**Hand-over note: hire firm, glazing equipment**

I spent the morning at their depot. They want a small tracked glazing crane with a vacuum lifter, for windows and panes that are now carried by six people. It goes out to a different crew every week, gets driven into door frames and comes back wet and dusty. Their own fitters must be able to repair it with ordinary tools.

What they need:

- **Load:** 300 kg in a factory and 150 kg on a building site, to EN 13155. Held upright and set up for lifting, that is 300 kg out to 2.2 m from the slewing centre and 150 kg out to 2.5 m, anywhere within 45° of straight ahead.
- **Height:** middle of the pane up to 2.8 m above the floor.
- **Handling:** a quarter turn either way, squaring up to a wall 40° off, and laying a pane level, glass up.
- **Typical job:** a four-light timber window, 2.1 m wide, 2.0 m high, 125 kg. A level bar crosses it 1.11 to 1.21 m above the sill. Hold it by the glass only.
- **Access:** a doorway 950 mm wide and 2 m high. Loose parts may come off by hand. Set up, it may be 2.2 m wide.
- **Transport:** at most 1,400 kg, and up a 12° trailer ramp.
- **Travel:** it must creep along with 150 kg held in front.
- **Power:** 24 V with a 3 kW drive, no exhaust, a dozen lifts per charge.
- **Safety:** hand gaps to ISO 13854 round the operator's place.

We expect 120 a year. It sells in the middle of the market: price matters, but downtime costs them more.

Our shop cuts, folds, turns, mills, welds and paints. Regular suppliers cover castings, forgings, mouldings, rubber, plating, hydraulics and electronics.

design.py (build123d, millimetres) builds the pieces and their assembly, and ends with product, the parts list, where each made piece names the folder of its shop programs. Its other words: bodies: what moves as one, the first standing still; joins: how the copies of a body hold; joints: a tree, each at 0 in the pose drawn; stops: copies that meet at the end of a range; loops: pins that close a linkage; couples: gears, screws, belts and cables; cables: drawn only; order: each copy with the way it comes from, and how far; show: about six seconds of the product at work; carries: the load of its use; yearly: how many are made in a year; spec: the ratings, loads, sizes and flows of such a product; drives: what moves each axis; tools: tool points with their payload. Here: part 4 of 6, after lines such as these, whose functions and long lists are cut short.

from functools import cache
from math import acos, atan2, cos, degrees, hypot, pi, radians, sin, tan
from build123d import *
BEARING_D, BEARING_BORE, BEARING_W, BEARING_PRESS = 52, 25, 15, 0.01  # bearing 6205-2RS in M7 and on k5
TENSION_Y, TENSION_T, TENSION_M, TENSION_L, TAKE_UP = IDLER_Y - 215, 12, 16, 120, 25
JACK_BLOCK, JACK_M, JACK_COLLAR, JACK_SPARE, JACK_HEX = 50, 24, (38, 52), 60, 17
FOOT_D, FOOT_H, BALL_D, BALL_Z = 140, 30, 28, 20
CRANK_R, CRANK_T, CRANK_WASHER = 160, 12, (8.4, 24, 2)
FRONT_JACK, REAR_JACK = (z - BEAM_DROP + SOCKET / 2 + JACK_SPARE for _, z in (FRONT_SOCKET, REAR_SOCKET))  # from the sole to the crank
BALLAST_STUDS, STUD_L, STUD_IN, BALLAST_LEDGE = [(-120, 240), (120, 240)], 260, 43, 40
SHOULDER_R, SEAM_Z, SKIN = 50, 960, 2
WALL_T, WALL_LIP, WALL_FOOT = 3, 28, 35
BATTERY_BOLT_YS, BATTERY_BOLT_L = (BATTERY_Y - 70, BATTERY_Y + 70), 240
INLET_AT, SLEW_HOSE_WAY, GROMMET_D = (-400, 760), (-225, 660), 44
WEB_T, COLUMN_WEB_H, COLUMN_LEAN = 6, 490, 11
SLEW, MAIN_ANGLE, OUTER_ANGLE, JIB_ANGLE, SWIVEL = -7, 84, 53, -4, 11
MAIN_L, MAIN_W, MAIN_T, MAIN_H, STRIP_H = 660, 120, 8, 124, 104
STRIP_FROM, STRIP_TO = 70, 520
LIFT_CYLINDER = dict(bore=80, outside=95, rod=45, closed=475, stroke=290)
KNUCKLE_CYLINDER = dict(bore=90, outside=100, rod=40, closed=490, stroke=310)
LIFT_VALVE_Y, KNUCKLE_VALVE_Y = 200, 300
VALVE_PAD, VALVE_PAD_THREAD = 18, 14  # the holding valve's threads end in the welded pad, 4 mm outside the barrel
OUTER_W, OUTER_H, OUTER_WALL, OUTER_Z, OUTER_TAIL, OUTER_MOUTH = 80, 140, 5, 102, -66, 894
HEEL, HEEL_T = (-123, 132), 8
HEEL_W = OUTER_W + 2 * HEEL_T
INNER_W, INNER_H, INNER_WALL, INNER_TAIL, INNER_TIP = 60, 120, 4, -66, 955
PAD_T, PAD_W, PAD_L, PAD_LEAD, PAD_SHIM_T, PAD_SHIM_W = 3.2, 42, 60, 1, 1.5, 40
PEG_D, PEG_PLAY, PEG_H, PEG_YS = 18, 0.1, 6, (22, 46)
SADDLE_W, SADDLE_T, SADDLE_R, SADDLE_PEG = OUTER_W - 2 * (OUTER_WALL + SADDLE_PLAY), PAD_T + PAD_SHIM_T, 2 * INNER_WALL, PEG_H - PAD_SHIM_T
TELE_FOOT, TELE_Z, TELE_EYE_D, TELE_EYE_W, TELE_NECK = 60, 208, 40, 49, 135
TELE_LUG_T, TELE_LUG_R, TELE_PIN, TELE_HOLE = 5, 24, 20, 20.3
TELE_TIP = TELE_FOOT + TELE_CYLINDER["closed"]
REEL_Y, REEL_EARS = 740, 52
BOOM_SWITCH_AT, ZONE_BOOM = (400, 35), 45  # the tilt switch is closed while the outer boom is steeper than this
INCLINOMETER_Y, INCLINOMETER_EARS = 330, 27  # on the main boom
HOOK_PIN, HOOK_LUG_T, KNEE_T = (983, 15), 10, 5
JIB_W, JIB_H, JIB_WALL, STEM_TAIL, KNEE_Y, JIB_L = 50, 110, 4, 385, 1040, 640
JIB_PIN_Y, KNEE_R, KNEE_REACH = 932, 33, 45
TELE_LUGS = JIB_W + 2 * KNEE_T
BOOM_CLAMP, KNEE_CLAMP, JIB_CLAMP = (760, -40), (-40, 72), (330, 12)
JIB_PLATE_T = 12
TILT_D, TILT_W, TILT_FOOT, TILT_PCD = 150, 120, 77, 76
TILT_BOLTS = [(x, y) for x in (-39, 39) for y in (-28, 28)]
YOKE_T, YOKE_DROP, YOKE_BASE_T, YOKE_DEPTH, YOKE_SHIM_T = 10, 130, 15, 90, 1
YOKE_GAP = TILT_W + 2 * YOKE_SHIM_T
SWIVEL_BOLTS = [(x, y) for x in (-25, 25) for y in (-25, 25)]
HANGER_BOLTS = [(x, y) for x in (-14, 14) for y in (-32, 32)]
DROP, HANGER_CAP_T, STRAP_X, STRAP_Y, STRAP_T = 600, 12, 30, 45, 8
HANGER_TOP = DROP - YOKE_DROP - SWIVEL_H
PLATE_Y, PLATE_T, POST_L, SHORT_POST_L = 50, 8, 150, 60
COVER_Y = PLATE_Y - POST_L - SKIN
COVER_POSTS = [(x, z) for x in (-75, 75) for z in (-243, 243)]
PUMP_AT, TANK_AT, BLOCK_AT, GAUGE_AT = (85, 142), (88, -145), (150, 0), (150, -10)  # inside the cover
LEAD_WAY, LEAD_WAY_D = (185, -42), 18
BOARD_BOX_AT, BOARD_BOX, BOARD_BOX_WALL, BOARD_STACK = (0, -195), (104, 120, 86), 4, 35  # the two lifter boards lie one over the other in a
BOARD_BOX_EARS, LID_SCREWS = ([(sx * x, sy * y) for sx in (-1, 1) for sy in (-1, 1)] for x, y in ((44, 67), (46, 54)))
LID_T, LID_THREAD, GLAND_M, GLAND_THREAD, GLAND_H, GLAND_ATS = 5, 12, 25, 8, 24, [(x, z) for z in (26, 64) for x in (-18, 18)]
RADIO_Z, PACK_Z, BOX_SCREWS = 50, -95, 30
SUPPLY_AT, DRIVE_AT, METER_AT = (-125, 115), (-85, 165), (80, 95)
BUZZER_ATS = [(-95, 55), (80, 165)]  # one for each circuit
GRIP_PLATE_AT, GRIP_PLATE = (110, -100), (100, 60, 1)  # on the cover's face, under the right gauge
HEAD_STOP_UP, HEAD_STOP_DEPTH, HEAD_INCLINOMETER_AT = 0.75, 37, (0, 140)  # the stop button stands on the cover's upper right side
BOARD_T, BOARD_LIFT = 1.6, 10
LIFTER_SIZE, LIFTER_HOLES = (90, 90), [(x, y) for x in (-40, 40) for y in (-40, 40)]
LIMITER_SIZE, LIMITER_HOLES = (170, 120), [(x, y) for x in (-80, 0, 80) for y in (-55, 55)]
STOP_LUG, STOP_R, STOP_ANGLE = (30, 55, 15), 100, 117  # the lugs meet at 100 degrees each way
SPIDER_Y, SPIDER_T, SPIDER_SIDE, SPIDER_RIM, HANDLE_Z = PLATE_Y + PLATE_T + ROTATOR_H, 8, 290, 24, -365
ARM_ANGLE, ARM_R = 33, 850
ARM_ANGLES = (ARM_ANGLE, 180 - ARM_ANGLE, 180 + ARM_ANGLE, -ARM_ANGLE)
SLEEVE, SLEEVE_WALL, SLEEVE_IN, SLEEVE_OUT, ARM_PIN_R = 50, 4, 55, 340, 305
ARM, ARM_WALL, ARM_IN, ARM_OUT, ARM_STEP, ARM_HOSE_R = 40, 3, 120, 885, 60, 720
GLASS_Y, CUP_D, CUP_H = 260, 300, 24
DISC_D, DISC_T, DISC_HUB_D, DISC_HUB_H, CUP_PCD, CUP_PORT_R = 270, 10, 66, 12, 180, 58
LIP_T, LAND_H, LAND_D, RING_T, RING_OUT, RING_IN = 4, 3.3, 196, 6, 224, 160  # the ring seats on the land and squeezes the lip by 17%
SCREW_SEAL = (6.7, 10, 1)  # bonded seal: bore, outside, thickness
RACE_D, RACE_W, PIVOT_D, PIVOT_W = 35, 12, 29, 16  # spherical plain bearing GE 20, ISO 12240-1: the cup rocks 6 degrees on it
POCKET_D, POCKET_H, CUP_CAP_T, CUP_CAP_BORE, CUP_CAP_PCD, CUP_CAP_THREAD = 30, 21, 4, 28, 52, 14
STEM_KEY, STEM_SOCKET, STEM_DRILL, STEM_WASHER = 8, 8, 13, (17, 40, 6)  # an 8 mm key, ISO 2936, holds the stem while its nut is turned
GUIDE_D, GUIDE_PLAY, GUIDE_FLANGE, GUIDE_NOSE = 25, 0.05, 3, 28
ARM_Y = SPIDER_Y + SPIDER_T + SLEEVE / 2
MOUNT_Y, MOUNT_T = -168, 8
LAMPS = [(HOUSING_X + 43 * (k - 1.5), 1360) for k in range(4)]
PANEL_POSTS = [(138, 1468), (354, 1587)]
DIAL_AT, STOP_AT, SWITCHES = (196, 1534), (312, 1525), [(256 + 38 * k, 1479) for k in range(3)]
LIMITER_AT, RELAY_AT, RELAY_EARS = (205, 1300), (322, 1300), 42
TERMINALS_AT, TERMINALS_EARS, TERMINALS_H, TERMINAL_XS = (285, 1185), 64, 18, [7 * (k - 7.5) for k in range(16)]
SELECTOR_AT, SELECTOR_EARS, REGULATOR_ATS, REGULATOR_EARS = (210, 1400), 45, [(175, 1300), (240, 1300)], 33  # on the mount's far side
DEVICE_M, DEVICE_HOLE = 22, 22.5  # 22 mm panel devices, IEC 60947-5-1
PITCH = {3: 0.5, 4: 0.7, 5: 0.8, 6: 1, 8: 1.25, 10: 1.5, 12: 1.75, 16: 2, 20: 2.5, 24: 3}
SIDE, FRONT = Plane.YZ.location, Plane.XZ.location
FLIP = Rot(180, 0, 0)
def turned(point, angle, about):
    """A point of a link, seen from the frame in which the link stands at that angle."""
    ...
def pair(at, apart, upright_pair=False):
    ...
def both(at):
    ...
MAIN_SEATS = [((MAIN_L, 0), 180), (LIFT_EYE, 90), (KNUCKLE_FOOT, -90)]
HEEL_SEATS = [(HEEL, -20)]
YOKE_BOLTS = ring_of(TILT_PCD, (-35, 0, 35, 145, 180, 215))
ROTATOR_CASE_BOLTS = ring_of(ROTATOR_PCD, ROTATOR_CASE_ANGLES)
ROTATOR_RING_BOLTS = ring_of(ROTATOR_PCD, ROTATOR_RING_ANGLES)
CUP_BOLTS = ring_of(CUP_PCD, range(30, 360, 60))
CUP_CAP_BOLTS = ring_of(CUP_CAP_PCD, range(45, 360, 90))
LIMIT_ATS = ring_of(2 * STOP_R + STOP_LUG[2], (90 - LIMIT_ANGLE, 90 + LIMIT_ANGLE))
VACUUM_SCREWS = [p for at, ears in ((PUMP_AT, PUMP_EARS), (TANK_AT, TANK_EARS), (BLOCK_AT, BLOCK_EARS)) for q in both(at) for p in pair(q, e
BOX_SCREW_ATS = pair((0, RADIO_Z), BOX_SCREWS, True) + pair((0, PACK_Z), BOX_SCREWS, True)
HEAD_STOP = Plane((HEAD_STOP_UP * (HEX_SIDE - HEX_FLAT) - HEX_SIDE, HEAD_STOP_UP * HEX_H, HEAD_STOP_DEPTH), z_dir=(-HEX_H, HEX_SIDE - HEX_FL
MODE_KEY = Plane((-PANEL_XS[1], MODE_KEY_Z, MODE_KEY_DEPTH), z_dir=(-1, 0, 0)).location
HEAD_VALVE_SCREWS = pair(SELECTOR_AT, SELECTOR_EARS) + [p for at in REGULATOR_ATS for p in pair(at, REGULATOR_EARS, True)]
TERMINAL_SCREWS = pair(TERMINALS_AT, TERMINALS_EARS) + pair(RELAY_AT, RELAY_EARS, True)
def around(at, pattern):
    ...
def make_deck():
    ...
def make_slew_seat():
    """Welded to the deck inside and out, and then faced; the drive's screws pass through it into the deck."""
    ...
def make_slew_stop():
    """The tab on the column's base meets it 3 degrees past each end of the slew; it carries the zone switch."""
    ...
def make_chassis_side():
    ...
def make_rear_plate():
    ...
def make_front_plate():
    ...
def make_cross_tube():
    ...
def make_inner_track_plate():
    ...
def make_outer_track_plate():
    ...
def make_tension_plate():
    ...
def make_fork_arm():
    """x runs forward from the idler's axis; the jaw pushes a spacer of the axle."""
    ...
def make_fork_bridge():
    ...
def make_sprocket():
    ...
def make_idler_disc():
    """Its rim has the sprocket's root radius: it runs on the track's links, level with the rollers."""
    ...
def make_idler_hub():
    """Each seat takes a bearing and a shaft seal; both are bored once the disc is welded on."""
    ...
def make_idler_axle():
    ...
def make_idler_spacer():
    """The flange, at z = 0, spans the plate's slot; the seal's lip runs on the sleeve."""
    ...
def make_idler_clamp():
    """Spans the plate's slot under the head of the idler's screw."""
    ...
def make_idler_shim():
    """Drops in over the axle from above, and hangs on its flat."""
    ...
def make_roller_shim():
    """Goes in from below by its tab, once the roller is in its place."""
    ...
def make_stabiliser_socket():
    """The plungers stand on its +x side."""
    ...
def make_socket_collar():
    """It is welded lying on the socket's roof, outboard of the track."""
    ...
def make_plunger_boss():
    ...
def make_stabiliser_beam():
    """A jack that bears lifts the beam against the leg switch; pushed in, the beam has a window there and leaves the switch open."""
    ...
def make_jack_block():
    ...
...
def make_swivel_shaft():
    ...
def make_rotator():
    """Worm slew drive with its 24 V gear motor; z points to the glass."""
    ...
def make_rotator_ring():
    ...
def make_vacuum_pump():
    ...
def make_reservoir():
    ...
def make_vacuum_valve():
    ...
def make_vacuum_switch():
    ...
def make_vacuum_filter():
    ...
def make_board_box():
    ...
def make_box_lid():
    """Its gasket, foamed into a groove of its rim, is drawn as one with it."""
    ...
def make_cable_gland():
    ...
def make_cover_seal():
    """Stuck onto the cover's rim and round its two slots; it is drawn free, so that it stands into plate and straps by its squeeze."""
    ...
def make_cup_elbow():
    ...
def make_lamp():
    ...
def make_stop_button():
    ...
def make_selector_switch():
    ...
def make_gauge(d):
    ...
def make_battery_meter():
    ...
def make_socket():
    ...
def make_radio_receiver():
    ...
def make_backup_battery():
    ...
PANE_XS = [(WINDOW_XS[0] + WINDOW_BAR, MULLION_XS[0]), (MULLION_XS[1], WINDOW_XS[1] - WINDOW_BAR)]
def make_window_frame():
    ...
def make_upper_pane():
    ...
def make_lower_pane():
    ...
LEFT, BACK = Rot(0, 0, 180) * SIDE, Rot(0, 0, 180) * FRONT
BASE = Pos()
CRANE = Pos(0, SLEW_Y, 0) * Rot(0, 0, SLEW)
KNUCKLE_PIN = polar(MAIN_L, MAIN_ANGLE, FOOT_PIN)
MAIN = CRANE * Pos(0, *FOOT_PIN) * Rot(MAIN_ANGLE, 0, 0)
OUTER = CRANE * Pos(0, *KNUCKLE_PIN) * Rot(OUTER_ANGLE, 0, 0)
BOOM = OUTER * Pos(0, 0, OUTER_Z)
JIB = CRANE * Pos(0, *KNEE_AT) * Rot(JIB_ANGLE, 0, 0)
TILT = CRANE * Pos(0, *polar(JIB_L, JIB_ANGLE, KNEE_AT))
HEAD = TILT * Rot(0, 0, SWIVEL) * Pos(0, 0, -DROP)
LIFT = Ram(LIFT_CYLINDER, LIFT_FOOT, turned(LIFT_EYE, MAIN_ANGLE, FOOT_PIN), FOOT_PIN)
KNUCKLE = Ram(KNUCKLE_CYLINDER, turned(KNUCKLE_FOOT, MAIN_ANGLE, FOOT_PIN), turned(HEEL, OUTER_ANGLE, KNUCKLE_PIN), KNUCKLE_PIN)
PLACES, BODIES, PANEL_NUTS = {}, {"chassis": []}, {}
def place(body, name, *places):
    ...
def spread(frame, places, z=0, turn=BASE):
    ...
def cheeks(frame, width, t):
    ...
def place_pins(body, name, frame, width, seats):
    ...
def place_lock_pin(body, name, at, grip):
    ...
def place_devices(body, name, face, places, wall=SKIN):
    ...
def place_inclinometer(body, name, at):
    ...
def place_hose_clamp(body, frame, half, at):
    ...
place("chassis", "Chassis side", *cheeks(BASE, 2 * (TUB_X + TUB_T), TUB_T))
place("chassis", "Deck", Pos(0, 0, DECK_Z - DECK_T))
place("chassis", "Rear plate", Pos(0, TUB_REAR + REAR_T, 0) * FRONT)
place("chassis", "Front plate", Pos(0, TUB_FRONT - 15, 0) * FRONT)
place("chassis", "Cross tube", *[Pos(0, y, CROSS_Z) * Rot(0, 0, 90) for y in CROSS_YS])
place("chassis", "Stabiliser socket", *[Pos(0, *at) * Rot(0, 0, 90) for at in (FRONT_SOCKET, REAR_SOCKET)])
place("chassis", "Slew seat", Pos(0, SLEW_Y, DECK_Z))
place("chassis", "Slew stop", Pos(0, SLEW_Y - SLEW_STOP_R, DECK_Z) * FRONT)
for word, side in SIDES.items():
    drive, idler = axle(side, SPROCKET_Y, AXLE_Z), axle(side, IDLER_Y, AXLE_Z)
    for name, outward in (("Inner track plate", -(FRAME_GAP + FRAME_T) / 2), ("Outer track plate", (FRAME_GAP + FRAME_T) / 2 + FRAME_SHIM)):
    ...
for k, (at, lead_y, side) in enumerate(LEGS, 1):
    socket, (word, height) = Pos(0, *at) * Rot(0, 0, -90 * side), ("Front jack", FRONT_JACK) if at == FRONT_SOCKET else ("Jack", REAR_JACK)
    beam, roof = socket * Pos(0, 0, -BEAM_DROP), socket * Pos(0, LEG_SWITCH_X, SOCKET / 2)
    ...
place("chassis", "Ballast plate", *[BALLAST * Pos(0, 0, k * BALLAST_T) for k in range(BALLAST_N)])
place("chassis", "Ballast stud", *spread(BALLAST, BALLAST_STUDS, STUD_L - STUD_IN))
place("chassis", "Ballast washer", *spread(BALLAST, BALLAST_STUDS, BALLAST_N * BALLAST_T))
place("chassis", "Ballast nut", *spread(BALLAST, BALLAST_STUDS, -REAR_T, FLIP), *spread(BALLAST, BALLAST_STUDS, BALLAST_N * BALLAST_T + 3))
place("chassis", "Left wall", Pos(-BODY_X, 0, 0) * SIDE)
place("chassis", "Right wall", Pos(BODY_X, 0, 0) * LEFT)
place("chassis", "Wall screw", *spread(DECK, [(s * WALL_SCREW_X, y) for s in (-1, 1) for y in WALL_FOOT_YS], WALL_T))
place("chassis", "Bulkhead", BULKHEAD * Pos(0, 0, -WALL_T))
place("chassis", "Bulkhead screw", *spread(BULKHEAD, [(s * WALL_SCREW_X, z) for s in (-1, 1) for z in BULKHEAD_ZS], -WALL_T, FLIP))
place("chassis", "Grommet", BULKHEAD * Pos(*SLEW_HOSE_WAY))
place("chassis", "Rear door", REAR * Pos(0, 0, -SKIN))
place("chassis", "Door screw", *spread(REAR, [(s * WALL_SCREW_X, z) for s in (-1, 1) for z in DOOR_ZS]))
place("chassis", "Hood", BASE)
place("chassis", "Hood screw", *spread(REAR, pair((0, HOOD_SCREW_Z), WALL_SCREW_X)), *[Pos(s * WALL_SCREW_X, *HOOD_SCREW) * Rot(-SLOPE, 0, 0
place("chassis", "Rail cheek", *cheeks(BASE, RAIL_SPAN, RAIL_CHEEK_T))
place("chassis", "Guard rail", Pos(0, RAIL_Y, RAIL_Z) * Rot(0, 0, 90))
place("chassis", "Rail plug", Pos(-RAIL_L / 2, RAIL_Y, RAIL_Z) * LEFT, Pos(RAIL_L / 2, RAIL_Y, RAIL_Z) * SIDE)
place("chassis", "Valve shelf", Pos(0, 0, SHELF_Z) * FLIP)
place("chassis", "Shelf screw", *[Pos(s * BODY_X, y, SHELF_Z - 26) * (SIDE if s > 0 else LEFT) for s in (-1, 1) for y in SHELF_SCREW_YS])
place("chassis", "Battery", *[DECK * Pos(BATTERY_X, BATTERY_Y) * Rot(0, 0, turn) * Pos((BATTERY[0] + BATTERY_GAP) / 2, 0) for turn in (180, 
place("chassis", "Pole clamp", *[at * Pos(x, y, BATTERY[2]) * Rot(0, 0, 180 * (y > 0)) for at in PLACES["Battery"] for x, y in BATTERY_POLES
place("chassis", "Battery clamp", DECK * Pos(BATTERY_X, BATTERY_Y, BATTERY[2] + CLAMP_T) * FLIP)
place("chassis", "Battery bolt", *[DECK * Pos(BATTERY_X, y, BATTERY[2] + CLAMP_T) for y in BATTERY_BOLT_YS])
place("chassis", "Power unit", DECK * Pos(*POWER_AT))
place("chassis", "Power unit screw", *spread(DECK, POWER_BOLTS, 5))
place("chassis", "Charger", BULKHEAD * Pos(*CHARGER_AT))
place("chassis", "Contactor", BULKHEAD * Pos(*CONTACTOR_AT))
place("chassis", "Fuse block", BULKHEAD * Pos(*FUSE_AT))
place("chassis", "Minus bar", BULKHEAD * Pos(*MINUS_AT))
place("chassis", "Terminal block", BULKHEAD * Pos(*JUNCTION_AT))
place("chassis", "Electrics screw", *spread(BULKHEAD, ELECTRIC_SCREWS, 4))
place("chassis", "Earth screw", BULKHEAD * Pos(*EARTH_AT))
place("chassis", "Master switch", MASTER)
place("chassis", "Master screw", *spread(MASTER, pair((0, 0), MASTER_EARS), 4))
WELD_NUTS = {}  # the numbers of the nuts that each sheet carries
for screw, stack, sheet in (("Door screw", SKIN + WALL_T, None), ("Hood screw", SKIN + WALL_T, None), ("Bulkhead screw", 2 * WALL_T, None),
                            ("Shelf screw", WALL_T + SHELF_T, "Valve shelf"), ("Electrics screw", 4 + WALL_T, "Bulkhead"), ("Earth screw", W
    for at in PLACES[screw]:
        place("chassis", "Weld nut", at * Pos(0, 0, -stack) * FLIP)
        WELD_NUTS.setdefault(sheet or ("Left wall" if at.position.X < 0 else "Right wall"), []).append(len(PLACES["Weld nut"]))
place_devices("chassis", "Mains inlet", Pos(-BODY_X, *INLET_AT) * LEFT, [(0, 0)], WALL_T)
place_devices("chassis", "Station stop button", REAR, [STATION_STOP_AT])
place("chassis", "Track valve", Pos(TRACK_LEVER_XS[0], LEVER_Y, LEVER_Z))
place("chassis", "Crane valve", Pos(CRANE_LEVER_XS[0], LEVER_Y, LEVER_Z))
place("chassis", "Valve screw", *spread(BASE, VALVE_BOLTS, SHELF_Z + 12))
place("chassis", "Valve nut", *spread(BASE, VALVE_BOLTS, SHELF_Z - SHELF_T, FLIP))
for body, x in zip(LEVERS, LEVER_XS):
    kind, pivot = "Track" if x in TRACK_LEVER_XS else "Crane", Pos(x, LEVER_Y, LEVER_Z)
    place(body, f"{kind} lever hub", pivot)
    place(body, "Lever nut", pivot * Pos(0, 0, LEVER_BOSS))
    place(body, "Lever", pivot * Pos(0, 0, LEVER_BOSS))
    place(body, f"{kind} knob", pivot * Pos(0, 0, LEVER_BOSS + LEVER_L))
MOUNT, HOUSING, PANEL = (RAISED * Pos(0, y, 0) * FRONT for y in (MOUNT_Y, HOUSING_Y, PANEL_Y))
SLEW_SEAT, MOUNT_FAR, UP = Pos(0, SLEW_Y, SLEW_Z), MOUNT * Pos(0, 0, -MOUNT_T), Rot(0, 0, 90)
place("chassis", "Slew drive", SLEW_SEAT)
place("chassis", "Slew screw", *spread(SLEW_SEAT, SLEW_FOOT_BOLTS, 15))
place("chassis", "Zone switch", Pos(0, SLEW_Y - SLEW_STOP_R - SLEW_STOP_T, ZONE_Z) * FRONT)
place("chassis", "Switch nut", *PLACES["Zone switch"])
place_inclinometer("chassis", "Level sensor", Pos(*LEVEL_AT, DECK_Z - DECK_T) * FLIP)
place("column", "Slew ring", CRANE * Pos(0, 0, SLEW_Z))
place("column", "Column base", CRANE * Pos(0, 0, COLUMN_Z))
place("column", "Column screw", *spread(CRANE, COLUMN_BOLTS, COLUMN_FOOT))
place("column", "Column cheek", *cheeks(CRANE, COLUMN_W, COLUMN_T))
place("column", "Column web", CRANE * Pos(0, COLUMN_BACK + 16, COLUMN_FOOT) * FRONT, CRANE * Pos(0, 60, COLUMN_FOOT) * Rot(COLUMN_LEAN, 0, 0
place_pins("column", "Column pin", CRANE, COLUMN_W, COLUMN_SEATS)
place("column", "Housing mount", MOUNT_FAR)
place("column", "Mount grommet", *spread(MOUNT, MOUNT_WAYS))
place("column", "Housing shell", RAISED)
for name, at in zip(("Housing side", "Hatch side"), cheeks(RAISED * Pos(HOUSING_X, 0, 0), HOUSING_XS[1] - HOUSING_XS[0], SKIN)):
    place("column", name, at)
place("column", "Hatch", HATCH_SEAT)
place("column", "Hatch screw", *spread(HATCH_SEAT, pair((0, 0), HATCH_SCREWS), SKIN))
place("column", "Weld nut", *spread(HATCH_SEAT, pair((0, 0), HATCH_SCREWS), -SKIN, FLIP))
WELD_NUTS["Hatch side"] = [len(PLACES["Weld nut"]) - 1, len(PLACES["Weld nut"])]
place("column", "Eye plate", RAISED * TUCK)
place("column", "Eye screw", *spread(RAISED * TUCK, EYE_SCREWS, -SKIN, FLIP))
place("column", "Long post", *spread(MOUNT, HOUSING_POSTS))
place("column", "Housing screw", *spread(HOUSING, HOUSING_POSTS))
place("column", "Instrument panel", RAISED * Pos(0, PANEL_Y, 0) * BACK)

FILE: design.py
place("column", "Short post", *spread(MOUNT, PANEL_POSTS))
place("column", "Panel screw", *spread(PANEL, PANEL_POSTS))
place_devices("column", "Load lamp", HOUSING, LAMPS)
place_devices("column", "Load gauge", PANEL, [DIAL_AT])
place_devices("column", "Stop button", PANEL, [STOP_AT])
place_devices("column", "Panel switch", PANEL, SWITCHES)
place_devices("column", "Mode key", PLACES["Instrument panel"][0] * MODE_KEY, [(0, 0)])
place("column", "Board post", *spread(MOUNT, around(LIMITER_AT, LIMITER_HOLES)))
place("column", "Limiter board", MOUNT * Pos(*LIMITER_AT, BOARD_LIFT))
place("column", "Board screw", *spread(PLACES["Limiter board"][0], LIMITER_HOLES, BOARD_T))
place("column", "Terminal strip", MOUNT * Pos(*TERMINALS_AT))
place("column", "Stop relay", MOUNT * Pos(*RELAY_AT) * UP)
place("column", "Terminal screw", *spread(MOUNT, TERMINAL_SCREWS, 4))
place("column", "Selector valve", MOUNT_FAR * Pos(*SELECTOR_AT) * FLIP)
for name, at in zip(("Tilt regulator", "Swivel regulator"), REGULATOR_ATS):
    place("column", name, MOUNT_FAR * Pos(*at) * FLIP * UP)
place("column", "Selector screw", *spread(MOUNT_FAR, HEAD_VALVE_SCREWS, -4, FLIP))

# Main boom and its cylinders
place("main boom", "Main boom side", *cheeks(MAIN, MAIN_W, MAIN_T))
place("main boom", "Main boom strip", MAIN * Pos(0, STRIP_FROM, -STRIP_H / 2), MAIN * Pos(0, STRIP_FROM, STRIP_H / 2 - WEB_T))
place("main boom", "Foot boss", MAIN * Pos(-MAIN_W / 2, 0, 0) * SIDE)
place("main boom", "Bush", MAIN * Pos(-MAIN_W / 2, 0, 0) * SIDE, MAIN * Pos(MAIN_W / 2, 0, 0) * LEFT)
place_pins("main boom", "Boom pin", MAIN, MAIN_W, MAIN_SEATS)
place_inclinometer("main boom", "Inclinometer", MAIN * Pos(-MAIN_W / 2, INCLINOMETER_Y, 0) * LEFT)
for word, ram, size, y, turn in (("Lift", LIFT, LIFT_CYLINDER, LIFT_VALVE_Y, Rot(0, 180, 0)), ("Knuckle", KNUCKLE, KNUCKLE_CYLINDER, KNUCKLE_VALVE_Y, BASE)):
    body, pad = f"{word.lower()} barrel", ram.frame * turn * Pos(0, y, size["outside"] / 2 + VALVE_PAD)
    place(body, f"{word} barrel", ram.frame * turn)
    place(f"{word.lower()} rod", f"{word} rod", ram.eye)
    place(body, "Holding valve", pad)
    place(body, "Holding valve screw", *spread(pad, pair((0, 0), 22, True), 34))
    place(body, "Transducer", pad * Pos(-42, 2, 17) * Rot(0, -90, 0))

# Outer boom
place("outer boom", "Outer boom", BOOM)
place("outer boom", "Heel cheek", *cheeks(OUTER, HEEL_W, HEEL_T))
place("outer boom", "Knuckle boss", OUTER * Pos(-HEEL_W / 2, 0, 0) * SIDE)
place("outer boom", "Bush", OUTER * Pos(-HEEL_W / 2, 0, 0) * SIDE, OUTER * Pos(HEEL_W / 2, 0, 0) * LEFT)
place_pins("outer boom", "Heel pin", OUTER, HEEL_W, HEEL_SEATS)
place("outer boom", "Boom collar", BOOM * Pos(0, OUTER_MOUTH, 0) * FRONT)

place("outer boom", "Length reel", BOOM * Pos(OUTER_W / 2, REEL_Y, 0) * SIDE)
place("outer boom", "Reel screw", *spread(BOOM * Pos(OUTER_W / 2, REEL_Y, 0) * SIDE, pair((0, 0), REEL_EARS), 4))
place_inclinometer("outer boom", "Boom tilt switch", BOOM * Pos(OUTER_W / 2, *BOOM_SWITCH_AT) * SIDE)
place("outer boom", "Barrel lug", *cheeks(OUTER * Pos(0, TELE_FOOT, TELE_Z), TELE_LUGS, TELE_LUG_T))
place_hose_clamp("outer boom", BOOM, OUTER_W / 2, BOOM_CLAMP)
for body, word, y in (("outer boom", "barrel", TELE_FOOT), ("inner boom", "rod", TELE_TIP)):
    eye = OUTER * Pos(0, y, TELE_Z)
    place(body, f"Telescope {word}", eye)
    place(body, "Telescope bolt", eye * Pos(-TELE_LUGS / 2, 0, 0) * LEFT)
    place(body, "Telescope nut", eye * Pos(TELE_LUGS / 2, 0, 0) * SIDE)
# A saddle and three pads sit in the outer boom's mouth, and as many on the inner boom's tail; the other tube keeps their pegs in
MOUTH, TAIL = BOOM * Pos(0, OUTER_MOUTH, 0) * Rot(0, 0, 180), BOOM * Pos(0, INNER_TAIL, 0)
place("outer boom", "Mouth saddle", MOUTH * Pos(0, 0, OUTER_WALL - OUTER_H / 2))
place("inner boom", "Tail saddle", TAIL * Pos(0, 0, INNER_H / 2 + SADDLE_T) * Rot(0, 180, 0))
for body, end, high, wide in (("outer boom", MOUTH, OUTER_H / 2 - OUTER_WALL, OUTER_W / 2 - OUTER_WALL), ("inner boom", TAIL, -INNER_H / 2, -INNER_W / 2)):
    for turn, half in ((0, high), (90, wide), (270, wide)):
        shim = end * Rot(0, turn, 0) * Pos(0, 0, half - PAD_SHIM_T)
        place(body, "Pad shim", shim)
        place(body, "Wear pad", shim * Pos(0, 0, -PAD_T))

# Inner boom and jib
JIB_END, HOOK = JIB * Pos(0, JIB_L - TILT_FOOT, 0) * FRONT, CRANE * Pos(0, *turned(HOOK_PIN, OUTER_ANGLE, KNUCKLE_PIN)) * Rot(90, 0, 0)
place("inner boom", "Inner boom", BOOM)
place("inner boom", "Jib stem", BOOM)
place("inner boom", "Jib tube", JIB)
place("inner boom", "Knee plate", *cheeks(BOOM * Pos(0, KNEE_Y, 0), TELE_LUGS, KNEE_T))
place_hose_clamp("inner boom", BOOM * Pos(0, KNEE_Y, 0), TELE_LUGS / 2, KNEE_CLAMP)
place_hose_clamp("inner boom", JIB, JIB_W / 2, JIB_CLAMP)
place("inner boom", "Jib plate", JIB_END)
place_lock_pin("jib pin", "Jib pin", BOOM * Pos(-INNER_W / 2, JIB_PIN_Y, 0) * LEFT, INNER_W)
place("inner boom", "Hook lug", OUTER * Pos(-HOOK_LUG_T / 2, *HOOK_PIN) * SIDE)
place("inner boom", "Hook", HOOK)
place("inner boom", "Hook bolt", HOOK * Pos(-14, 0, 0) * LEFT)
place("inner boom", "Hook nut", HOOK * Pos(14, 0, 0) * SIDE)
place("inner boom", "Tilt actuator", JIB * Pos(0, JIB_L, 0))
place("inner boom", "Tilt screw", *spread(JIB_END, TILT_BOLTS, JIB_PLATE_T))

# Yoke and swivel
YOKE = TILT * Pos(0, 0, -YOKE_DROP)
place("yoke", "Tilt shaft", TILT)
place("yoke", "Yoke cheek", *cheeks(TILT, YOKE_GAP + 2 * YOKE_T, YOKE_T))
place("yoke", "Yoke shim", *cheeks(TILT, YOKE_GAP, YOKE_SHIM_T))
place("yoke", "Yoke screw", *spread(TILT * LEFT, YOKE_BOLTS, YOKE_GAP / 2 + YOKE_T), *spread(TILT * SIDE, YOKE_BOLTS, YOKE_GAP / 2 + YOKE_T))
place("yoke", "Yoke base", YOKE)
place("yoke", "Swivel", YOKE)
place("yoke", "Swivel screw", *spread(YOKE, SWIVEL_BOLTS, YOKE_BASE_T))

# Hanger and vacuum unit
CAP, PLATE, COVER = HEAD * Pos(0, 0, HANGER_TOP - HANGER_CAP_T), HEAD * Pos(0, PLATE_Y, 0) * FRONT, HEAD * Pos(0, COVER_Y, 0) * FRONT
ROTATOR = HEAD * Pos(0, PLATE_Y + PLATE_T, 0) * BACK
place("hanger", "Swivel shaft", HEAD * Pos(0, 0, DROP - YOKE_DROP))
place("hanger", "Hanger cap", CAP)
place("hanger", "Hanger screw", *spread(CAP, HANGER_BOLTS, 0, FLIP))
place("hanger", "Hanger strap", *cheeks(HEAD, 2 * (STRAP_X + STRAP_T), STRAP_T))
place("hanger", "Unit plate", PLATE * Pos(0, 0, -PLATE_T))
place("hanger", "Lead grommet", PLATE * Pos(*LEAD_WAY))
place("hanger", "Stop lug", *[ROTATOR * Rot(0, 0, s * STOP_ANGLE) * Pos(0, STOP_R + STOP_LUG[2], 0) * Rot(90, 0, 0) for s in (-1, 1)])
place("hanger", "Limit switch", *spread(PLATE, LIMIT_ATS))
place("hanger", "Switch nut", *spread(PLATE, LIMIT_ATS), *spread(PLATE, LIMIT_ATS, -PLATE_T, FLIP))
place_inclinometer("hanger", "Inclinometer", PLATE * Pos(*HEAD_INCLINOMETER_AT) * UP)
place("hanger", "Rotator", ROTATOR)
place("hanger", "Rotator screw", *spread(PLATE, ROTATOR_CASE_BOLTS))
place("hanger", "Vacuum pump", *spread(PLATE, both(PUMP_AT), 0, UP))
place("hanger", "Reservoir", *spread(PLATE, both(TANK_AT), 0, UP))
place("hanger", "Vacuum valve", *spread(PLATE, both(BLOCK_AT), 0, UP))
place("hanger", "Vacuum switch", *[at * Pos(14, 13, 30) for at in PLACES["Vacuum valve"]])
place("hanger", "Vacuum filter", *[at * Pos(-14, 13, 30) for at in PLACES["Vacuum valve"]])
place("hanger", "Vacuum screw", *spread(PLATE, VACUUM_SCREWS, 4))
BOX = PLATE * Pos(*BOARD_BOX_AT)
place("hanger", "Board box", BOX)
place("hanger", "Board box screw", *spread(BOX, BOARD_BOX_EARS, BOARD_BOX_WALL))
place("hanger", "Cable gland", *[BOX * Pos(x, BOARD_BOX[1] / 2, z) * BACK for x, z in GLAND_ATS])
place("hanger", "Control board", *[BOX * Pos(0, 0, BOARD_LIFT + k * (BOARD_T + BOARD_STACK)) for k in range(2)])
place("hanger", "Stack post", *spread(PLACES["Control board"][0], LIFTER_HOLES, BOARD_T))
place("hanger", "Board screw", *spread(PLACES["Control board"][1], LIFTER_HOLES, BOARD_T))
place("hanger", "Box lid", BOX * Pos(0, 0, BOARD_BOX[2]))
place("hanger", "Lid screw", *spread(BOX, LID_SCREWS, BOARD_BOX[2] + LID_T))
place("hanger", "Long post", *spread(PLATE, COVER_POSTS))
place("hanger", "Unit cover", HEAD * Pos(0, COVER_Y, 0) * BACK)
place("hanger", "Cover seal", *PLACES["Unit cover"])
place("hanger", "Grip plate", COVER * Pos(*GRIP_PLATE_AT, 0))
place("hanger", "Cover screw", *spread(COVER, COVER_POSTS))
place_devices("hanger", "Vacuum gauge", COVER, both(GAUGE_AT))
place_devices("hanger", "Alarm lamp", COVER, BUZZER_ATS)
place_devices("hanger", "Battery meter", COVER, [METER_AT])
place_devices("hanger", "Supply socket", COVER, [SUPPLY_AT])
place_devices("hanger", "Drive socket", COVER, [DRIVE_AT])
place_devices("hanger", "Head stop button", PLACES["Unit cover"][0] * HEAD_STOP, [(0, 0)])
place("hanger", "Radio receiver", COVER * Pos(0, RADIO_Z, 0))
place("hanger", "Backup battery", COVER * Pos(0, PACK_Z, 0))
place("hanger", "Box screw", *spread(COVER, BOX_SCREW_ATS, -SKIN, FLIP))

SPIDER, GLASS = HEAD * Pos(0, SPIDER_Y, 0) * BACK, HEAD * Pos(0, GLASS_Y, 0)
ARMS = [HEAD * Pos(0, ARM_Y, 0) * BACK * Rot(0, 0, angle - 90) for angle in ARM_ANGLES]
CUPS = [arm * Pos(0, ARM_R, GLASS_Y - CUP_H - ARM_Y) for arm in ARMS]
place("cup frame", "Rotator ring", ROTATOR)
place("cup frame", "Spider", SPIDER)
place("cup frame", "Stop lug", SPIDER * Pos(0, STOP_R, 0) * Rot(-90, 0, 0))
place("cup frame", "Hub tie", SPIDER * Pos(0, 0, SPIDER_T + SLEEVE))
place("cup frame", "Spider screw", *spread(SPIDER, ROTATOR_RING_BOLTS, SPIDER_T))
for arm, cup in zip(ARMS, CUPS):
    place("cup frame", "Arm sleeve", arm)
    place("cup frame", "Arm", arm)
    place_lock_pin("cup frame", "Arm pin", arm * Pos(SLEEVE / 2, ARM_PIN_R, 0) * SIDE, SLEEVE)
    hub, ball = cup * Pos(0, 0, -DISC_HUB_H) * FLIP, cup * Pos(0, 0, RACE_W / 2 - DISC_HUB_H)
    place("cup frame", "Stem guide", arm * Pos(0, ARM_R, ARM / 2))
    place("cup frame", "Cup spring", arm * Pos(0, ARM_R, ARM / 2 + GUIDE_FLANGE))
    place("cup frame", "Cup bearing", ball)
    place("cup frame", "Cup ball", ball)
    place("cup frame", "Cup stem", ball * Pos(0, 0, PIVOT_W / 2))
    place("cup frame", "Cup cap", hub)
    place("cup frame", "Cup cap screw", *spread(hub, CUP_CAP_BOLTS, CUP_CAP_T))
    place("cup frame", "Stem washer", arm * Pos(0, ARM_R, -ARM / 2) * FLIP)
    place("cup frame", "Stem nut", arm * Pos(0, ARM_R, -ARM / 2 - STEM_WASHER[2]) * FLIP)
    place("cup frame", "Cup disc", cup)
    place("cup frame", "Cup lip", cup)
    place("cup frame", "Lip ring", cup * Pos(0, 0, DISC_T + LAND_H))
    place("cup frame", "Cup pad", cup * Pos(0, 0, DISC_T + LAND_H))
    place("cup frame", "Screw seal", *spread(cup, CUP_BOLTS, 0, FLIP))
    place("cup frame", "Lip screw", *spread(cup, CUP_BOLTS, -SCREW_SEAL[2], FLIP))
    place("cup frame", "Cup elbow", cup * Pos(CUP_PORT_R, 0, 0) * FLIP * UP)
place("cup frame", "Window frame", GLASS)
place("cup frame", "Upper pane", *[GLASS * Pos(x0, 0, 0) for x0, _ in PANE_XS])
place("cup frame", "Lower pane", *[GLASS * Pos(x0, 0, 0) for x0, _ in PANE_XS])


def copies(name, piece):
    return [at * piece for at in PLACES[name]]


if __name__ == "__main__":
    assembly = Compound(children=[
        *copies("Chassis side", make_chassis_side()),  # Chassis side
        *copies("Deck", make_deck()),  # Deck
        *copies("Rear plate", make_rear_plate()),  # Rear plate
        *copies("Front plate", make_front_plate()),  # Front plate
        *copies("Cross tube", make_cross_tube()),  # Cross tube
        *copies("Stabiliser socket", make_stabiliser_socket()),  # Stabiliser socket
        *copies("Socket collar", make_socket_collar()),  # Socket collar
        *copies("Plunger boss", make_plunger_boss()),  # Plunger boss
        *copies("Slew seat", make_slew_seat()),  # Slew seat
        *copies("Slew stop", make_slew_stop()),  # Slew stop
        *copies("Inner track plate", make_inner_track_plate()),  # Inner track plate
        *copies("Outer track plate", make_outer_track_plate()),  # Outer track plate
        *copies("Tension plate", make_tension_plate()),  # Tension plate
        *copies("Fork arm", make_fork_arm()),  # Fork arm
        *copies("Fork bridge", make_fork_bridge()),  # Fork bridge
        *copies("Tension rod", make_threaded_rod(TENSION_M, TENSION_L)),  # Tension rod
        *copies("Tension nut", make_nut(TENSION_M)),  # Tension nut
        *copies("Track", make_track()),  # Track
        *copies("Wheel motor", make_wheel_motor()),  # Wheel motor
        *copies("Motor screw", make_cap_screw(10, 20)),  # Motor screw
        *copies("Wheel motor hub", make_wheel_motor_hub()),  # Wheel motor hub
        *copies("Sprocket", make_sprocket()),  # Sprocket
        *copies("Sprocket screw", make_cap_screw(10, 35)),  # Sprocket screw
        *copies("Idler hub", make_idler_hub()),  # Idler hub
        *copies("Idler disc", make_idler_disc()),  # Idler disc
        *copies("Idler axle", make_idler_axle()),  # Idler axle
        *copies("Bearing outer ring", make_ring(33.7, BEARING_D, BEARING_W)),  # Bearing outer ring
        *copies("Bearing inner ring", make_ring(BEARING_BORE, 33.6, BEARING_W)),  # Bearing inner ring
        *copies("Idler spacer", make_idler_spacer()),  # Idler spacer
        *copies("Shaft seal", make_shaft_seal()),  # Shaft seal
        *copies("Idler shim", make_idler_shim()),  # Idler shim
        *copies("Idler clamp", make_idler_clamp()),  # Idler clamp
        *copies("Idler screw", make_low_head_screw()),  # Idler screw
        *copies("Roller shim", make_roller_shim()),  # Roller shim
        *copies("Roller", make_roller()),  # Roller
        *copies("Roller shaft", make_roller_shaft()),  # Roller shaft
        *copies("Roller screw", make_cap_screw(12, 30)),  # Roller screw
        *copies("Stabiliser beam", make_stabiliser_beam()),  # Stabiliser beam
        *copies("Jack block", make_jack_block()),  # Jack block
        *copies("Plunger", make_plunger()),  # Plunger
        *copies("Beam pin", make_beam_pin()),  # Beam pin
        *copies("Leg switch", make_leg_switch()),  # Leg switch
        *copies("Switch nut", make_thin_nut()),  # Switch nut
        *copies("Spring clip", make_spring_clip()),  # Spring clip
        *copies("Jack foot", make_jack_foot()),  # Jack foot
        *copies("Jack spindle", make_jack_spindle(REAR_JACK)),  # Jack spindle
        *copies("Front jack foot", make_jack_foot()),  # Front jack foot
        *copies("Front jack spindle", make_jack_spindle(FRONT_JACK)),  # Front jack spindle
        *copies("Jack crank", make_jack_crank()),  # Jack crank
        *copies("Crank grip", make_crank_grip()),  # Crank grip
        *copies("Crank washer", make_ring(*CRANK_WASHER)),  # Crank washer
        *copies("Crank screw", make_cap_screw(8, 16)),  # Crank screw
        *copies("Ballast plate", make_ballast_plate()),  # Ballast plate
        *copies("Ballast stud", make_threaded_rod(20, STUD_L)),  # Ballast stud
        *copies("Ballast washer", make_ring(21, 37, 3)),  # Ballast washer
        *copies("Ballast nut", make_nut(20)),  # Ballast nut
        *copies("Left wall", make_left_wall()),  # Left wall
        *copies("Right wall", make_right_wall()),  # Right wall
        *copies("Wall screw", make_cap_screw(8, 16)),  # Wall screw
        *copies("Bulkhead", make_bulkhead()),  # Bulkhead
        *copies("Bulkhead screw", make_button_screw(6, 12)),  # Bulkhead screw
        *copies("Grommet", make_grommet(GROMMET_D, WALL_T)),  # Grommet
        *copies("Rear door", make_rear_door()),  # Rear door
        *copies("Door screw", make_button_screw(6, 10)),  # Door screw
        *copies("Hood", make_hood()),  # Hood
        *copies("Hood screw", make_button_screw(6, 10)),  # Hood screw
        *copies("Rail cheek", make_rail_cheek()),  # Rail cheek
        *copies("Guard rail", make_guard_rail()),  # Guard rail
        *copies("Rail plug", make_rail_plug()),  # Rail plug
        *copies("Valve shelf", make_valve_shelf()),  # Valve shelf
        *copies("Shelf screw", make_button_screw(6, 12)),  # Shelf screw
        *copies("Battery", make_battery()),  # Battery
        *copies("Pole clamp", make_pole_clamp()),  # Pole clamp
        *copies("Battery clamp", make_battery_clamp()),  # Battery clamp
        *copies("Battery bolt", make_hex_bolt(8, BATTERY_BOLT_L)),  # Battery bolt
        *copies("Power unit", make_power_unit()),  # Power unit
        *copies("Power unit screw", make_cap_screw(8, 16)),  # Power unit screw
        *copies("Charger", make_charger()),  # Charger
        *copies("Contactor", make_contactor()),  # Contactor
        *copies("Fuse block", make_fuse_block()),  # Fuse block
        *copies("Master switch", make_master_switch()),  # Master switch
        *copies("Master screw", make_cap_screw(6, 12)),  # Master screw
        *copies("Minus bar", make_minus_bar()),  # Minus bar
        *copies("Terminal block", make_terminal_block()),  # Terminal block
        *copies("Station stop button", make_stop_button()),  # Station stop button
        *copies("Electrics screw", make_cap_screw(6, 12)),  # Electrics screw
        *copies("Earth screw", make_cap_screw(6, 8)),  # Earth screw
        *copies("Weld nut", make_weld_nut()),  # Weld nut
        *copies("Mains inlet", make_socket()),  # Mains inlet
        *copies("Panel nut", make_ring(DEVICE_M, 28, 7)),  # Panel nut
        *copies("Track valve", make_track_valve()),  # Track valve
        *copies("Crane valve", make_crane_valve()),  # Crane valve
        *copies("Valve screw", make_cap_screw(8, 30)),  # Valve screw
        *copies("Valve nut", make_nut(8, True)),  # Valve nut
        *copies("Track lever hub", make_lever_hub()),  # Track lever hub
        *copies("Lever nut", make_nut(12)),  # Lever nut
        *copies("Lever", make_lever()),  # Lever
        *copies("Track knob", make_knob(32)),  # Track knob
        *copies("Crane lever hub", make_lever_hub()),  # Crane lever hub
        *copies("Crane knob", make_knob(24)),  # Crane knob
        *copies("Slew drive", make_slew_drive()),  # Slew drive
        *copies("Slew screw", make_cap_screw(12, 40)),  # Slew screw
        *copies("Zone switch", make_zone_switch()),  # Zone switch
        *copies("Level sensor", make_inclinometer()),  # Level sensor
        *copies("Boom tilt switch", make_inclinometer()),  # Boom tilt switch
        *copies("Slew ring", make_slew_ring()),  # Slew ring
        *copies("Column base", make_column_base()),  # Column base
        *copies("Column screw", make_cap_screw(12, 40)),  # Column screw
        *copies("Column cheek", make_column_cheek()),  # Column cheek
        *copies("Column web", make_column_web()),  # Column web
        *copies("Column pin", make_column_pin()),  # Column pin
        *copies("Keeper", make_keeper()),  # Keeper
        *copies("Keeper screw", make_cap_screw(8, 12)),  # Keeper screw
        *copies("Grease nipple", make_grease_nipple()),  # Grease nipple
        *copies("Housing mount", make_housing_mount()),  # Housing mount
        *copies("Mount grommet", make_grommet(GROMMET_D, MOUNT_T)),  # Mount grommet
        *copies("Housing shell", make_housing_shell()),  # Housing shell
        *copies("Housing side", make_housing_side()),  # Housing side
        *copies("Hatch side", make_hatch_side()),  # Hatch side
        *copies("Hatch", make_hatch()),  # Hatch
        *copies("Hatch screw", make_button_screw(6, 10)),  # Hatch screw
        *copies("Eye plate", make_eye_plate()),  # Eye plate
        *copies("Eye screw", make_cap_screw(4, 6)),  # Eye screw
        *copies("Long post", make_post(6, POST_L)),  # Long post
        *copies("Housing screw", make_button_screw(6, 10)),  # Housing screw
        *copies("Instrument panel", make_instrument_panel()),  # Instrument panel
        *copies("Short post", make_post(6, SHORT_POST_L)),  # Short post
        *copies("Panel screw", make_button_screw(6, 10)),  # Panel screw
        *copies("Load lamp", make_lamp()),  # Load lamp
        *copies("Load gauge", make_gauge(100)),  # Load gauge
        *copies("Stop button", make_stop_button()),  # Stop button
        *copies("Panel switch", make_selector_switch()),  # Panel switch
        *copies("Mode key", make_selector_switch()),  # Mode key
        *copies("Board post", make_post(3, BOARD_LIFT)),  # Board post
        *copies("Limiter board", make_limiter_board()),  # Limiter board
        *copies("Control board", make_control_board()),  # Control board
        *copies("Board box", make_board_box()),  # Board box
        *copies("Board box screw", make_cap_screw(5, 10)),  # Board box screw
        *copies("Cable gland", make_cable_gland()),  # Cable gland
        *copies("Stack post", make_post(3, BOARD_STACK)),  # Stack post
        *copies("Box lid", make_box_lid()),  # Box lid
        *copies("Lid screw", make_cap_screw(4, 12)),  # Lid screw
        *copies("Board screw", make_cap_screw(3, 6)),  # Board screw
        *copies("Terminal strip", make_terminal_strip()),  # Terminal strip
        *copies("Stop relay", make_stop_relay()),  # Stop relay
        *copies("Terminal screw", make_cap_screw(5, 10)),  # Terminal screw

        *copies("Selector valve", make_selector_valve()),  # Selector valve
        *copies("Tilt regulator", make_flow_regulator()),  # Tilt regulator
        *copies("Swivel regulator", make_flow_regulator()),  # Swivel regulator
        *copies("Selector screw", make_cap_screw(6, 12)),  # Selector screw
        *copies("Main boom side", make_main_boom_side()),  # Main boom side
        *copies("Main boom strip", make_main_boom_strip()),  # Main boom strip
        *copies("Foot boss", make_foot_boss()),  # Foot boss
        *copies("Bush", make_bush()),  # Bush
        *copies("Boom pin", make_boom_pin()),  # Boom pin
        *copies("Inclinometer", make_inclinometer()),  # Inclinometer
        *copies("Inclinometer screw", make_cap_screw(5, 10)),  # Inclinometer screw
        *copies("Lift barrel", make_lift_barrel()),  # Lift barrel
        *copies("Lift rod", make_lift_rod()),  # Lift rod
        *copies("Holding valve", make_holding_valve()),  # Holding valve
        *copies("Holding valve screw", make_cap_screw(6, 45)),  # Holding valve screw
        *copies("Transducer", make_transducer()),  # Transducer
        *copies("Knuckle barrel", make_knuckle_barrel()),  # Knuckle barrel
        *copies("Knuckle rod", make_knuckle_rod()),  # Knuckle rod
        *copies("Outer boom", make_outer_boom()),  # Outer boom
        *copies("Heel cheek", make_heel_cheek()),  # Heel cheek
        *copies("Knuckle boss", make_knuckle_boss()),  # Knuckle boss
        *copies("Heel pin", make_heel_pin()),  # Heel pin
        *copies("Boom collar", make_boom_collar()),  # Boom collar
        *copies("Length reel", make_length_reel()),  # Length reel
        *copies("Reel screw", make_cap_screw(6, 10)),  # Reel screw
        *copies("Telescope barrel", make_telescope_barrel()),  # Telescope barrel
        *copies("Barrel lug", make_barrel_lug()),  # Barrel lug
        *copies("Telescope bolt", make_shoulder_screw()),  # Telescope bolt
        *copies("Telescope nut", make_nut(16, True)),  # Telescope nut
        *copies("Telescope rod", make_telescope_rod()),  # Telescope rod
        *copies("Wear pad", make_wear_pad()),  # Wear pad
        *copies("Pad shim", make_pad_shim()),  # Pad shim
        *copies("Mouth saddle", make_mouth_saddle()),  # Mouth saddle
        *copies("Tail saddle", make_tail_saddle()),  # Tail saddle
        *copies("Hose clamp", make_hose_clamp()),  # Hose clamp
        *copies("Hose clamp screw", make_cap_screw(6, 55)),  # Hose clamp screw
        *copies("Inner boom", make_inner_boom()),  # Inner boom
        *copies("Jib stem", make_jib_stem()),  # Jib stem
        *copies("Jib tube", make_jib_tube()),  # Jib tube
        *copies("Knee plate", make_knee_plate()),  # Knee plate
        *copies("Jib plate", make_jib_plate()),  # Jib plate
        *copies("Jib pin", make_lock_pin(INNER_W)),  # Jib pin
        *copies("Hook lug", make_hook_lug()),  # Hook lug
        *copies("Hook", make_hook()),  # Hook
        *copies("Hook bolt", make_cap_screw(10, 45)),  # Hook bolt
        *copies("Hook nut", make_nut(10, True)),  # Hook nut
        *copies("Tilt actuator", make_tilt_actuator()),  # Tilt actuator
        *copies("Tilt screw", make_cap_screw(10, 25)),  # Tilt screw
        *copies("Tilt shaft", make_tilt_shaft()),  # Tilt shaft
        *copies("Yoke cheek", make_yoke_cheek()),  # Yoke cheek
        *copies("Yoke shim", make_yoke_shim()),  # Yoke shim
        *copies("Yoke screw", make_cap_screw(10, 25)),  # Yoke screw
        *copies("Yoke base", make_yoke_base()),  # Yoke base
        *copies("Swivel", make_swivel()),  # Swivel
        *copies("Swivel screw", make_cap_screw(10, 30)),  # Swivel screw
        *copies("Swivel shaft", make_swivel_shaft()),  # Swivel shaft
        *copies("Hanger cap", make_hanger_cap()),  # Hanger cap
        *copies("Hanger screw", make_cap_screw(10, 25)),  # Hanger screw
        *copies("Hanger strap", make_hanger_strap()),  # Hanger strap
        *copies("Unit plate", make_unit_plate()),  # Unit plate
        *copies("Lead grommet", make_grommet(LEAD_WAY_D, PLATE_T)),  # Lead grommet
        *copies("Stop lug", make_stop_lug()),  # Stop lug
        *copies("Limit switch", make_limit_switch()),  # Limit switch
        *copies("Rotator", make_rotator()),  # Rotator
        *copies("Rotator screw", make_cap_screw(8, 20)),  # Rotator screw
        *copies("Vacuum pump", make_vacuum_pump()),  # Vacuum pump
        *copies("Reservoir", make_reservoir()),  # Reservoir
        *copies("Vacuum valve", make_vacuum_valve()),  # Vacuum valve
        *copies("Vacuum switch", make_vacuum_switch()),  # Vacuum switch
        *copies("Vacuum filter", make_vacuum_filter()),  # Vacuum filter
        *copies("Vacuum screw", make_cap_screw(5, 10)),  # Vacuum screw
        *copies("Unit cover", make_unit_cover()),  # Unit cover
        *copies("Cover seal", make_cover_seal()),  # Cover seal
        *copies("Grip plate", make_grip_plate()),  # Grip plate
        *copies("Cover screw", make_button_screw(6, 10)),  # Cover screw
        *copies("Vacuum gauge", make_gauge(50)),  # Vacuum gauge
        *copies("Alarm lamp", make_lamp()),  # Alarm lamp
        *copies("Battery meter", make_battery_meter()),  # Battery meter
        *copies("Supply socket", make_socket()),  # Supply socket
        *copies("Drive socket", make_socket()),  # Drive socket
        *copies("Head stop button", make_stop_button()),  # Head stop button
        *copies("Radio receiver", make_radio_receiver()),  # Radio receiver
        *copies("Backup battery", make_backup_battery()),  # Backup battery
        *copies("Box screw", make_cap_screw(5, 10)),  # Box screw
        *copies("Rotator ring", make_rotator_ring()),  # Rotator ring
        *copies("Spider", make_spider()),  # Spider
        *copies("Hub tie", make_hub_tie()),  # Hub tie
        *copies("Spider screw", make_cap_screw(8, 20)),  # Spider screw
        *copies("Arm sleeve", make_arm_sleeve()),  # Arm sleeve
        *copies("Arm", make_arm()),  # Arm
        *copies("Arm pin", make_lock_pin(SLEEVE)),  # Arm pin
        *copies("Cup spring", make_cup_spring()),  # Cup spring
        *copies("Stem guide", make_stem_guide()),  # Stem guide
        *copies("Cup bearing", make_cup_bearing()),  # Cup bearing
        *copies("Cup ball", make_cup_ball()),  # Cup ball
        *copies("Cup cap", make_cup_cap()),  # Cup cap
        *copies("Cup cap screw", make_cap_screw(6, 16)),  # Cup cap screw
        *copies("Cup stem", make_cup_stem()),  # Cup stem
        *copies("Stem washer", make_ring(*STEM_WASHER)),  # Stem washer
        *copies("Stem nut", make_nut(16, True)),  # Stem nut
        *copies("Cup disc", make_cup_disc()),  # Cup disc
        *copies("Cup lip", make_cup_lip()),  # Cup lip
        *copies("Lip ring", make_lip_ring()),  # Lip ring
        *copies("Cup pad", make_cup_pad()),  # Cup pad
        *copies("Screw seal", make_ring(*SCREW_SEAL)),  # Screw seal
        *copies("Lip screw", make_cap_screw(6, 20)),  # Lip screw
        *copies("Cup elbow", make_cup_elbow()),  # Cup elbow
        *copies("Window frame", make_window_frame()),  # Window frame
        *copies("Upper pane", make_upper_pane()),  # Upper pane
        *copies("Lower pane", make_lower_pane()),  # Lower pane
    ])


# ---------------------------------------------------------------- the product
S355, S235, DC01, C45, ALU = "structural steel S355", "mild steel S235", "steel DC01", "steel C45", "aluminium 6061-T6"
BLACK, WHITE, GREY, TEAL, BLUE, ZINC = "#1b1c1f paint", "#eeeeea paint", "#74787e paint", "#17424f paint", "#2f7fd0 paint", "zinc steel"


def made(material, finish, *names, **more):
    return {name: {"folder": name.lower().replace(" ", "_"), "material": material, "finish": finish, **more} for name in names}


def standard(size, *names, finish=ZINC):
    return {name: {"bought": size, "finish": finish} for name in names}


def unit(what, finish, grams, threads=(), material="steel", **more):
    return {"bought": what, "finish": finish, "grams": grams, "material": material, **({"threads": list(threads)} if threads else {}), **more}


def thread(d, a, b, male=False, pitch=None):
    return {"male": male, "d": d, "pitch": pitch or PITCH[d], "from": list(a), "to": list(b)}


def tapped(d, places, z0, z1, pitch=None):
    return [thread(d, (x, y, z0), (x, y, z1), pitch=pitch) for x, y in places]


def stud(d, length, pitch=None):
    return [thread(d, (0, 0, 0), (0, 0, -length), True, pitch)]


def post(d, length):
    return unit(f"hexagon spacer M{d} x {length}, male-female", ZINC, round(0.0066 * HEAD_D[d] ** 2 * length), stud(d, min(2 * d, 7.5)) + tapped(d, [(0, 0)], length, length - 2.2 * d))


def device(what, finish, grams):
    return unit(what, finish, grams, stud(DEVICE_M, 14, 1.5), "plastic")


def jack_unit(word, height):
    what, top = f"ball-jointed levelling foot {FOOT_D} with spindle M{JACK_M} and hexagon end, {height:g} high, 30 kN", height + CRANK_T - 0.5
    threads = [thread(JACK_M, (0, 0, JACK_COLLAR[1]), (0, 0, height), True), *tapped(8, [(0, 0)], top, top - 18)]
    return {f"{word} spindle": unit(what, ZINC, round(3.2 * height), threads), f"{word} foot": unit(what, ZINC, 1750)}


def pad_threads(size, y):
    top = size["outside"] / 2 + VALVE_PAD
    return tapped(6, pair((0, y), 22, True), top, top - VALVE_PAD_THREAD)


def named(name, *numbers):
    return [f"{name}-{k}" for k in numbers or range(1, len(PLACES[name]) + 1)]


def point(frame, *at):
    return [round(v, 3) for v in (frame * Pos(*at or (0, 0, 0))).position]


def way(frame, *along):
    return [round(v, 6) + 0.0 for v in (frame * Pos(*along)).position - frame.position]


X, Y, Z = (1, 0, 0), (0, 1, 0), (0, 0, 1)
NX, NY, NZ = (-1, 0, 0), (0, -1, 0), (0, 0, -1)


def put(name, along=Z, travel=60, numbers=(), frame=None):
    """Steps that bring copies in from a way given in their own coordinates, or in the frame's."""
    steps = {}
    for copy in named(name, *numbers):
        steps.setdefault(tuple(way(frame or PLACES[name][int(copy.rpartition("-")[2]) - 1], *along)), []).append(copy)
    return [{"put": group, "from": list(direction), "travel": travel} for direction, group in steps.items()]


def put_unit(parts, frame, along, travel):
    return [{"put": parts, "from": way(frame, *along), "travel": travel}]


def first(*parts):
    return [{"put": list(parts)}]


def group(name, steps, frame, along, travel):
    return [{"group": name, "steps": steps}, {"put": [f"@{name}"], "from": way(frame, *along), "travel": travel}]


def pinned(name, number, keeper):
    return put(name, NZ, 190, [number]) + put("Keeper", X, 30, [keeper]) + put("Keeper screw", Z, 30, [2 * keeper - 1, 2 * keeper]) + put("Grease nipple", Z, 20, [keeper])


def fitted(name):
    return put(name, Z, 60) + put("Panel nut", Z, 50, PANEL_NUTS[name])


def sensor(name, number, pair_of_screws):
    return put(name, Z, 20, [number]) + put("Inclinometer screw", Z, 20, [2 * pair_of_screws - 1, 2 * pair_of_screws])


def fork_steps(n):
    fork = first(f"Fork bridge-{n}") + put("Fork arm", X, 20, [2 * n - 1, 2 * n]) + put("Tension rod", NZ, 20, [n]) + put("Tension nut", NZ, 70, [2 * n]) + put("Tension nut", NZ, 70, [2 * n - 1])
    return [{"group": f"fork {n}", "steps": fork}, {"put": [f"@fork {n}"], "path": [[0, 55, 0], [0, 0, 130]]}]


def leg_steps(n):
    jack = put_unit([SPINDLES[n - 1], FEET[n - 1]], BASE, NZ, 160) + [step for name in ("Jack crank", "Crank grip", "Crank washer", "Crank screw") for step in put(name, Z, 20, [n])]
    return (group(f"stabiliser {n}", first(f"Stabiliser beam-{n}") + put("Jack block", Y, 30, [n]) + jack, PLACES["Stabiliser beam"][n - 1], Y, 240)
            + put_unit([f"Plunger-{n}", f"Beam pin-{n}"], PLACES["Plunger"][n - 1], Z, 35) + put("Leg switch", Z, 10, [n]) + put("Switch nut", Z, 35, [n]))


def pad_steps(n):
    """A front pad goes in through the mouth with its shim, and then out into its holes."""
    path = [way(PLACES["Wear pad"][n - 1], 0, 0, -PEG_H), way(BOOM, 0, PAD_L + 10, 0)]
    return [{"group": f"pad {n}", "steps": first(f"Wear pad-{n}") + put("Pad shim", Z, 10, [n])}, {"put": [f"@pad {n}"], "path": path}]


def with_nuts(sheet):
    return first(f"{sheet}-1") + put("Weld nut", Z, 10, WELD_NUTS[sheet])


def idler_steps(n):
    a, b, frame = 2 * n - 1, 2 * n, PLACES["Idler hub"][n - 1]
    wheel = (first(f"Idler hub-{n}") + put("Idler disc", Z, 60, [n]) + put_unit([f"Bearing outer ring-{a}", f"Bearing inner ring-{a}"], frame, NZ, 30)
             + put("Idler axle", Z, 120, [n]) + put_unit([f"Bearing outer ring-{b}", f"Bearing inner ring-{b}"], frame, Z, 60)
             + put("Shaft seal", Z, 45, [a, b]) + put("Idler spacer", NZ, 45, [a, b]))
    return [{"group": f"idler {n}", "steps": wheel}, {"put": [f"@idler {n}"], "path": [[0, 57, 0], [0, 0, 230]]}]


def cup_steps(n):
    six, four, frame = range(6 * n - 5, 6 * n + 1), range(4 * n - 3, 4 * n + 1), CUPS[n - 1]
    stem = group(f"stem {n}", first(f"Cup stem-{n}") + put_unit([f"Cup bearing-{n}", f"Cup ball-{n}"], frame, NZ, 130), frame, NZ, 25)
    cup = (first(f"Cup disc-{n}") + put("Cup lip", Z, 30, [n]) + put("Lip ring", Z, 30, [n]) + put("Screw seal", Z, 10, six) + put("Lip screw", Z, 30, six)
           + put("Cup pad", Z, 20, [n]) + put("Cup elbow", Z, 20, [n]) + stem + put("Cup cap", Z, 120, [n]) + put("Cup cap screw", Z, 20, four) + put("Cup spring", NZ, 120, [n]))
    return group(f"cup {n}", cup, HEAD, Y, 130)


def welds(a, b, *pairs):
    return [[f"{a}-{i}", f"{b}-{j}", "weld"] for i, j in pairs] if pairs else [[i, j, "weld"] for i in named(a) for j in named(b)]


def alike(name):
    return [(k, k) for k in range(1, len(PLACES[name]) + 1)]


def hinge(name, on, moves, frame, axis=X, span=None, **more):
    return {"name": name, "type": "hinge", "on": on, "moves": moves, "at": point(frame), "axis": way(frame, *axis), **({"range": list(span)} if span else {}), **more}


def slide(name, on, moves, frame, axis, span, **more):
    return {"name": name, "type": "slide", "on": on, "moves": moves, "at": point(frame), "axis": way(frame, *axis), "range": [round(v, 2) for v in span], **more}


WHEEL_MOTOR = "orbital wheel motor 200 cm3 with spring-applied brake, brake shuttle valve and drain port"
ROLLER_UNIT = "sealed track roller 114 x 110"
TRACK_VALVE = "monoblock valve, 2 spring-centred spools with lever boxes, power-beyond and tank ports, 250 bar"
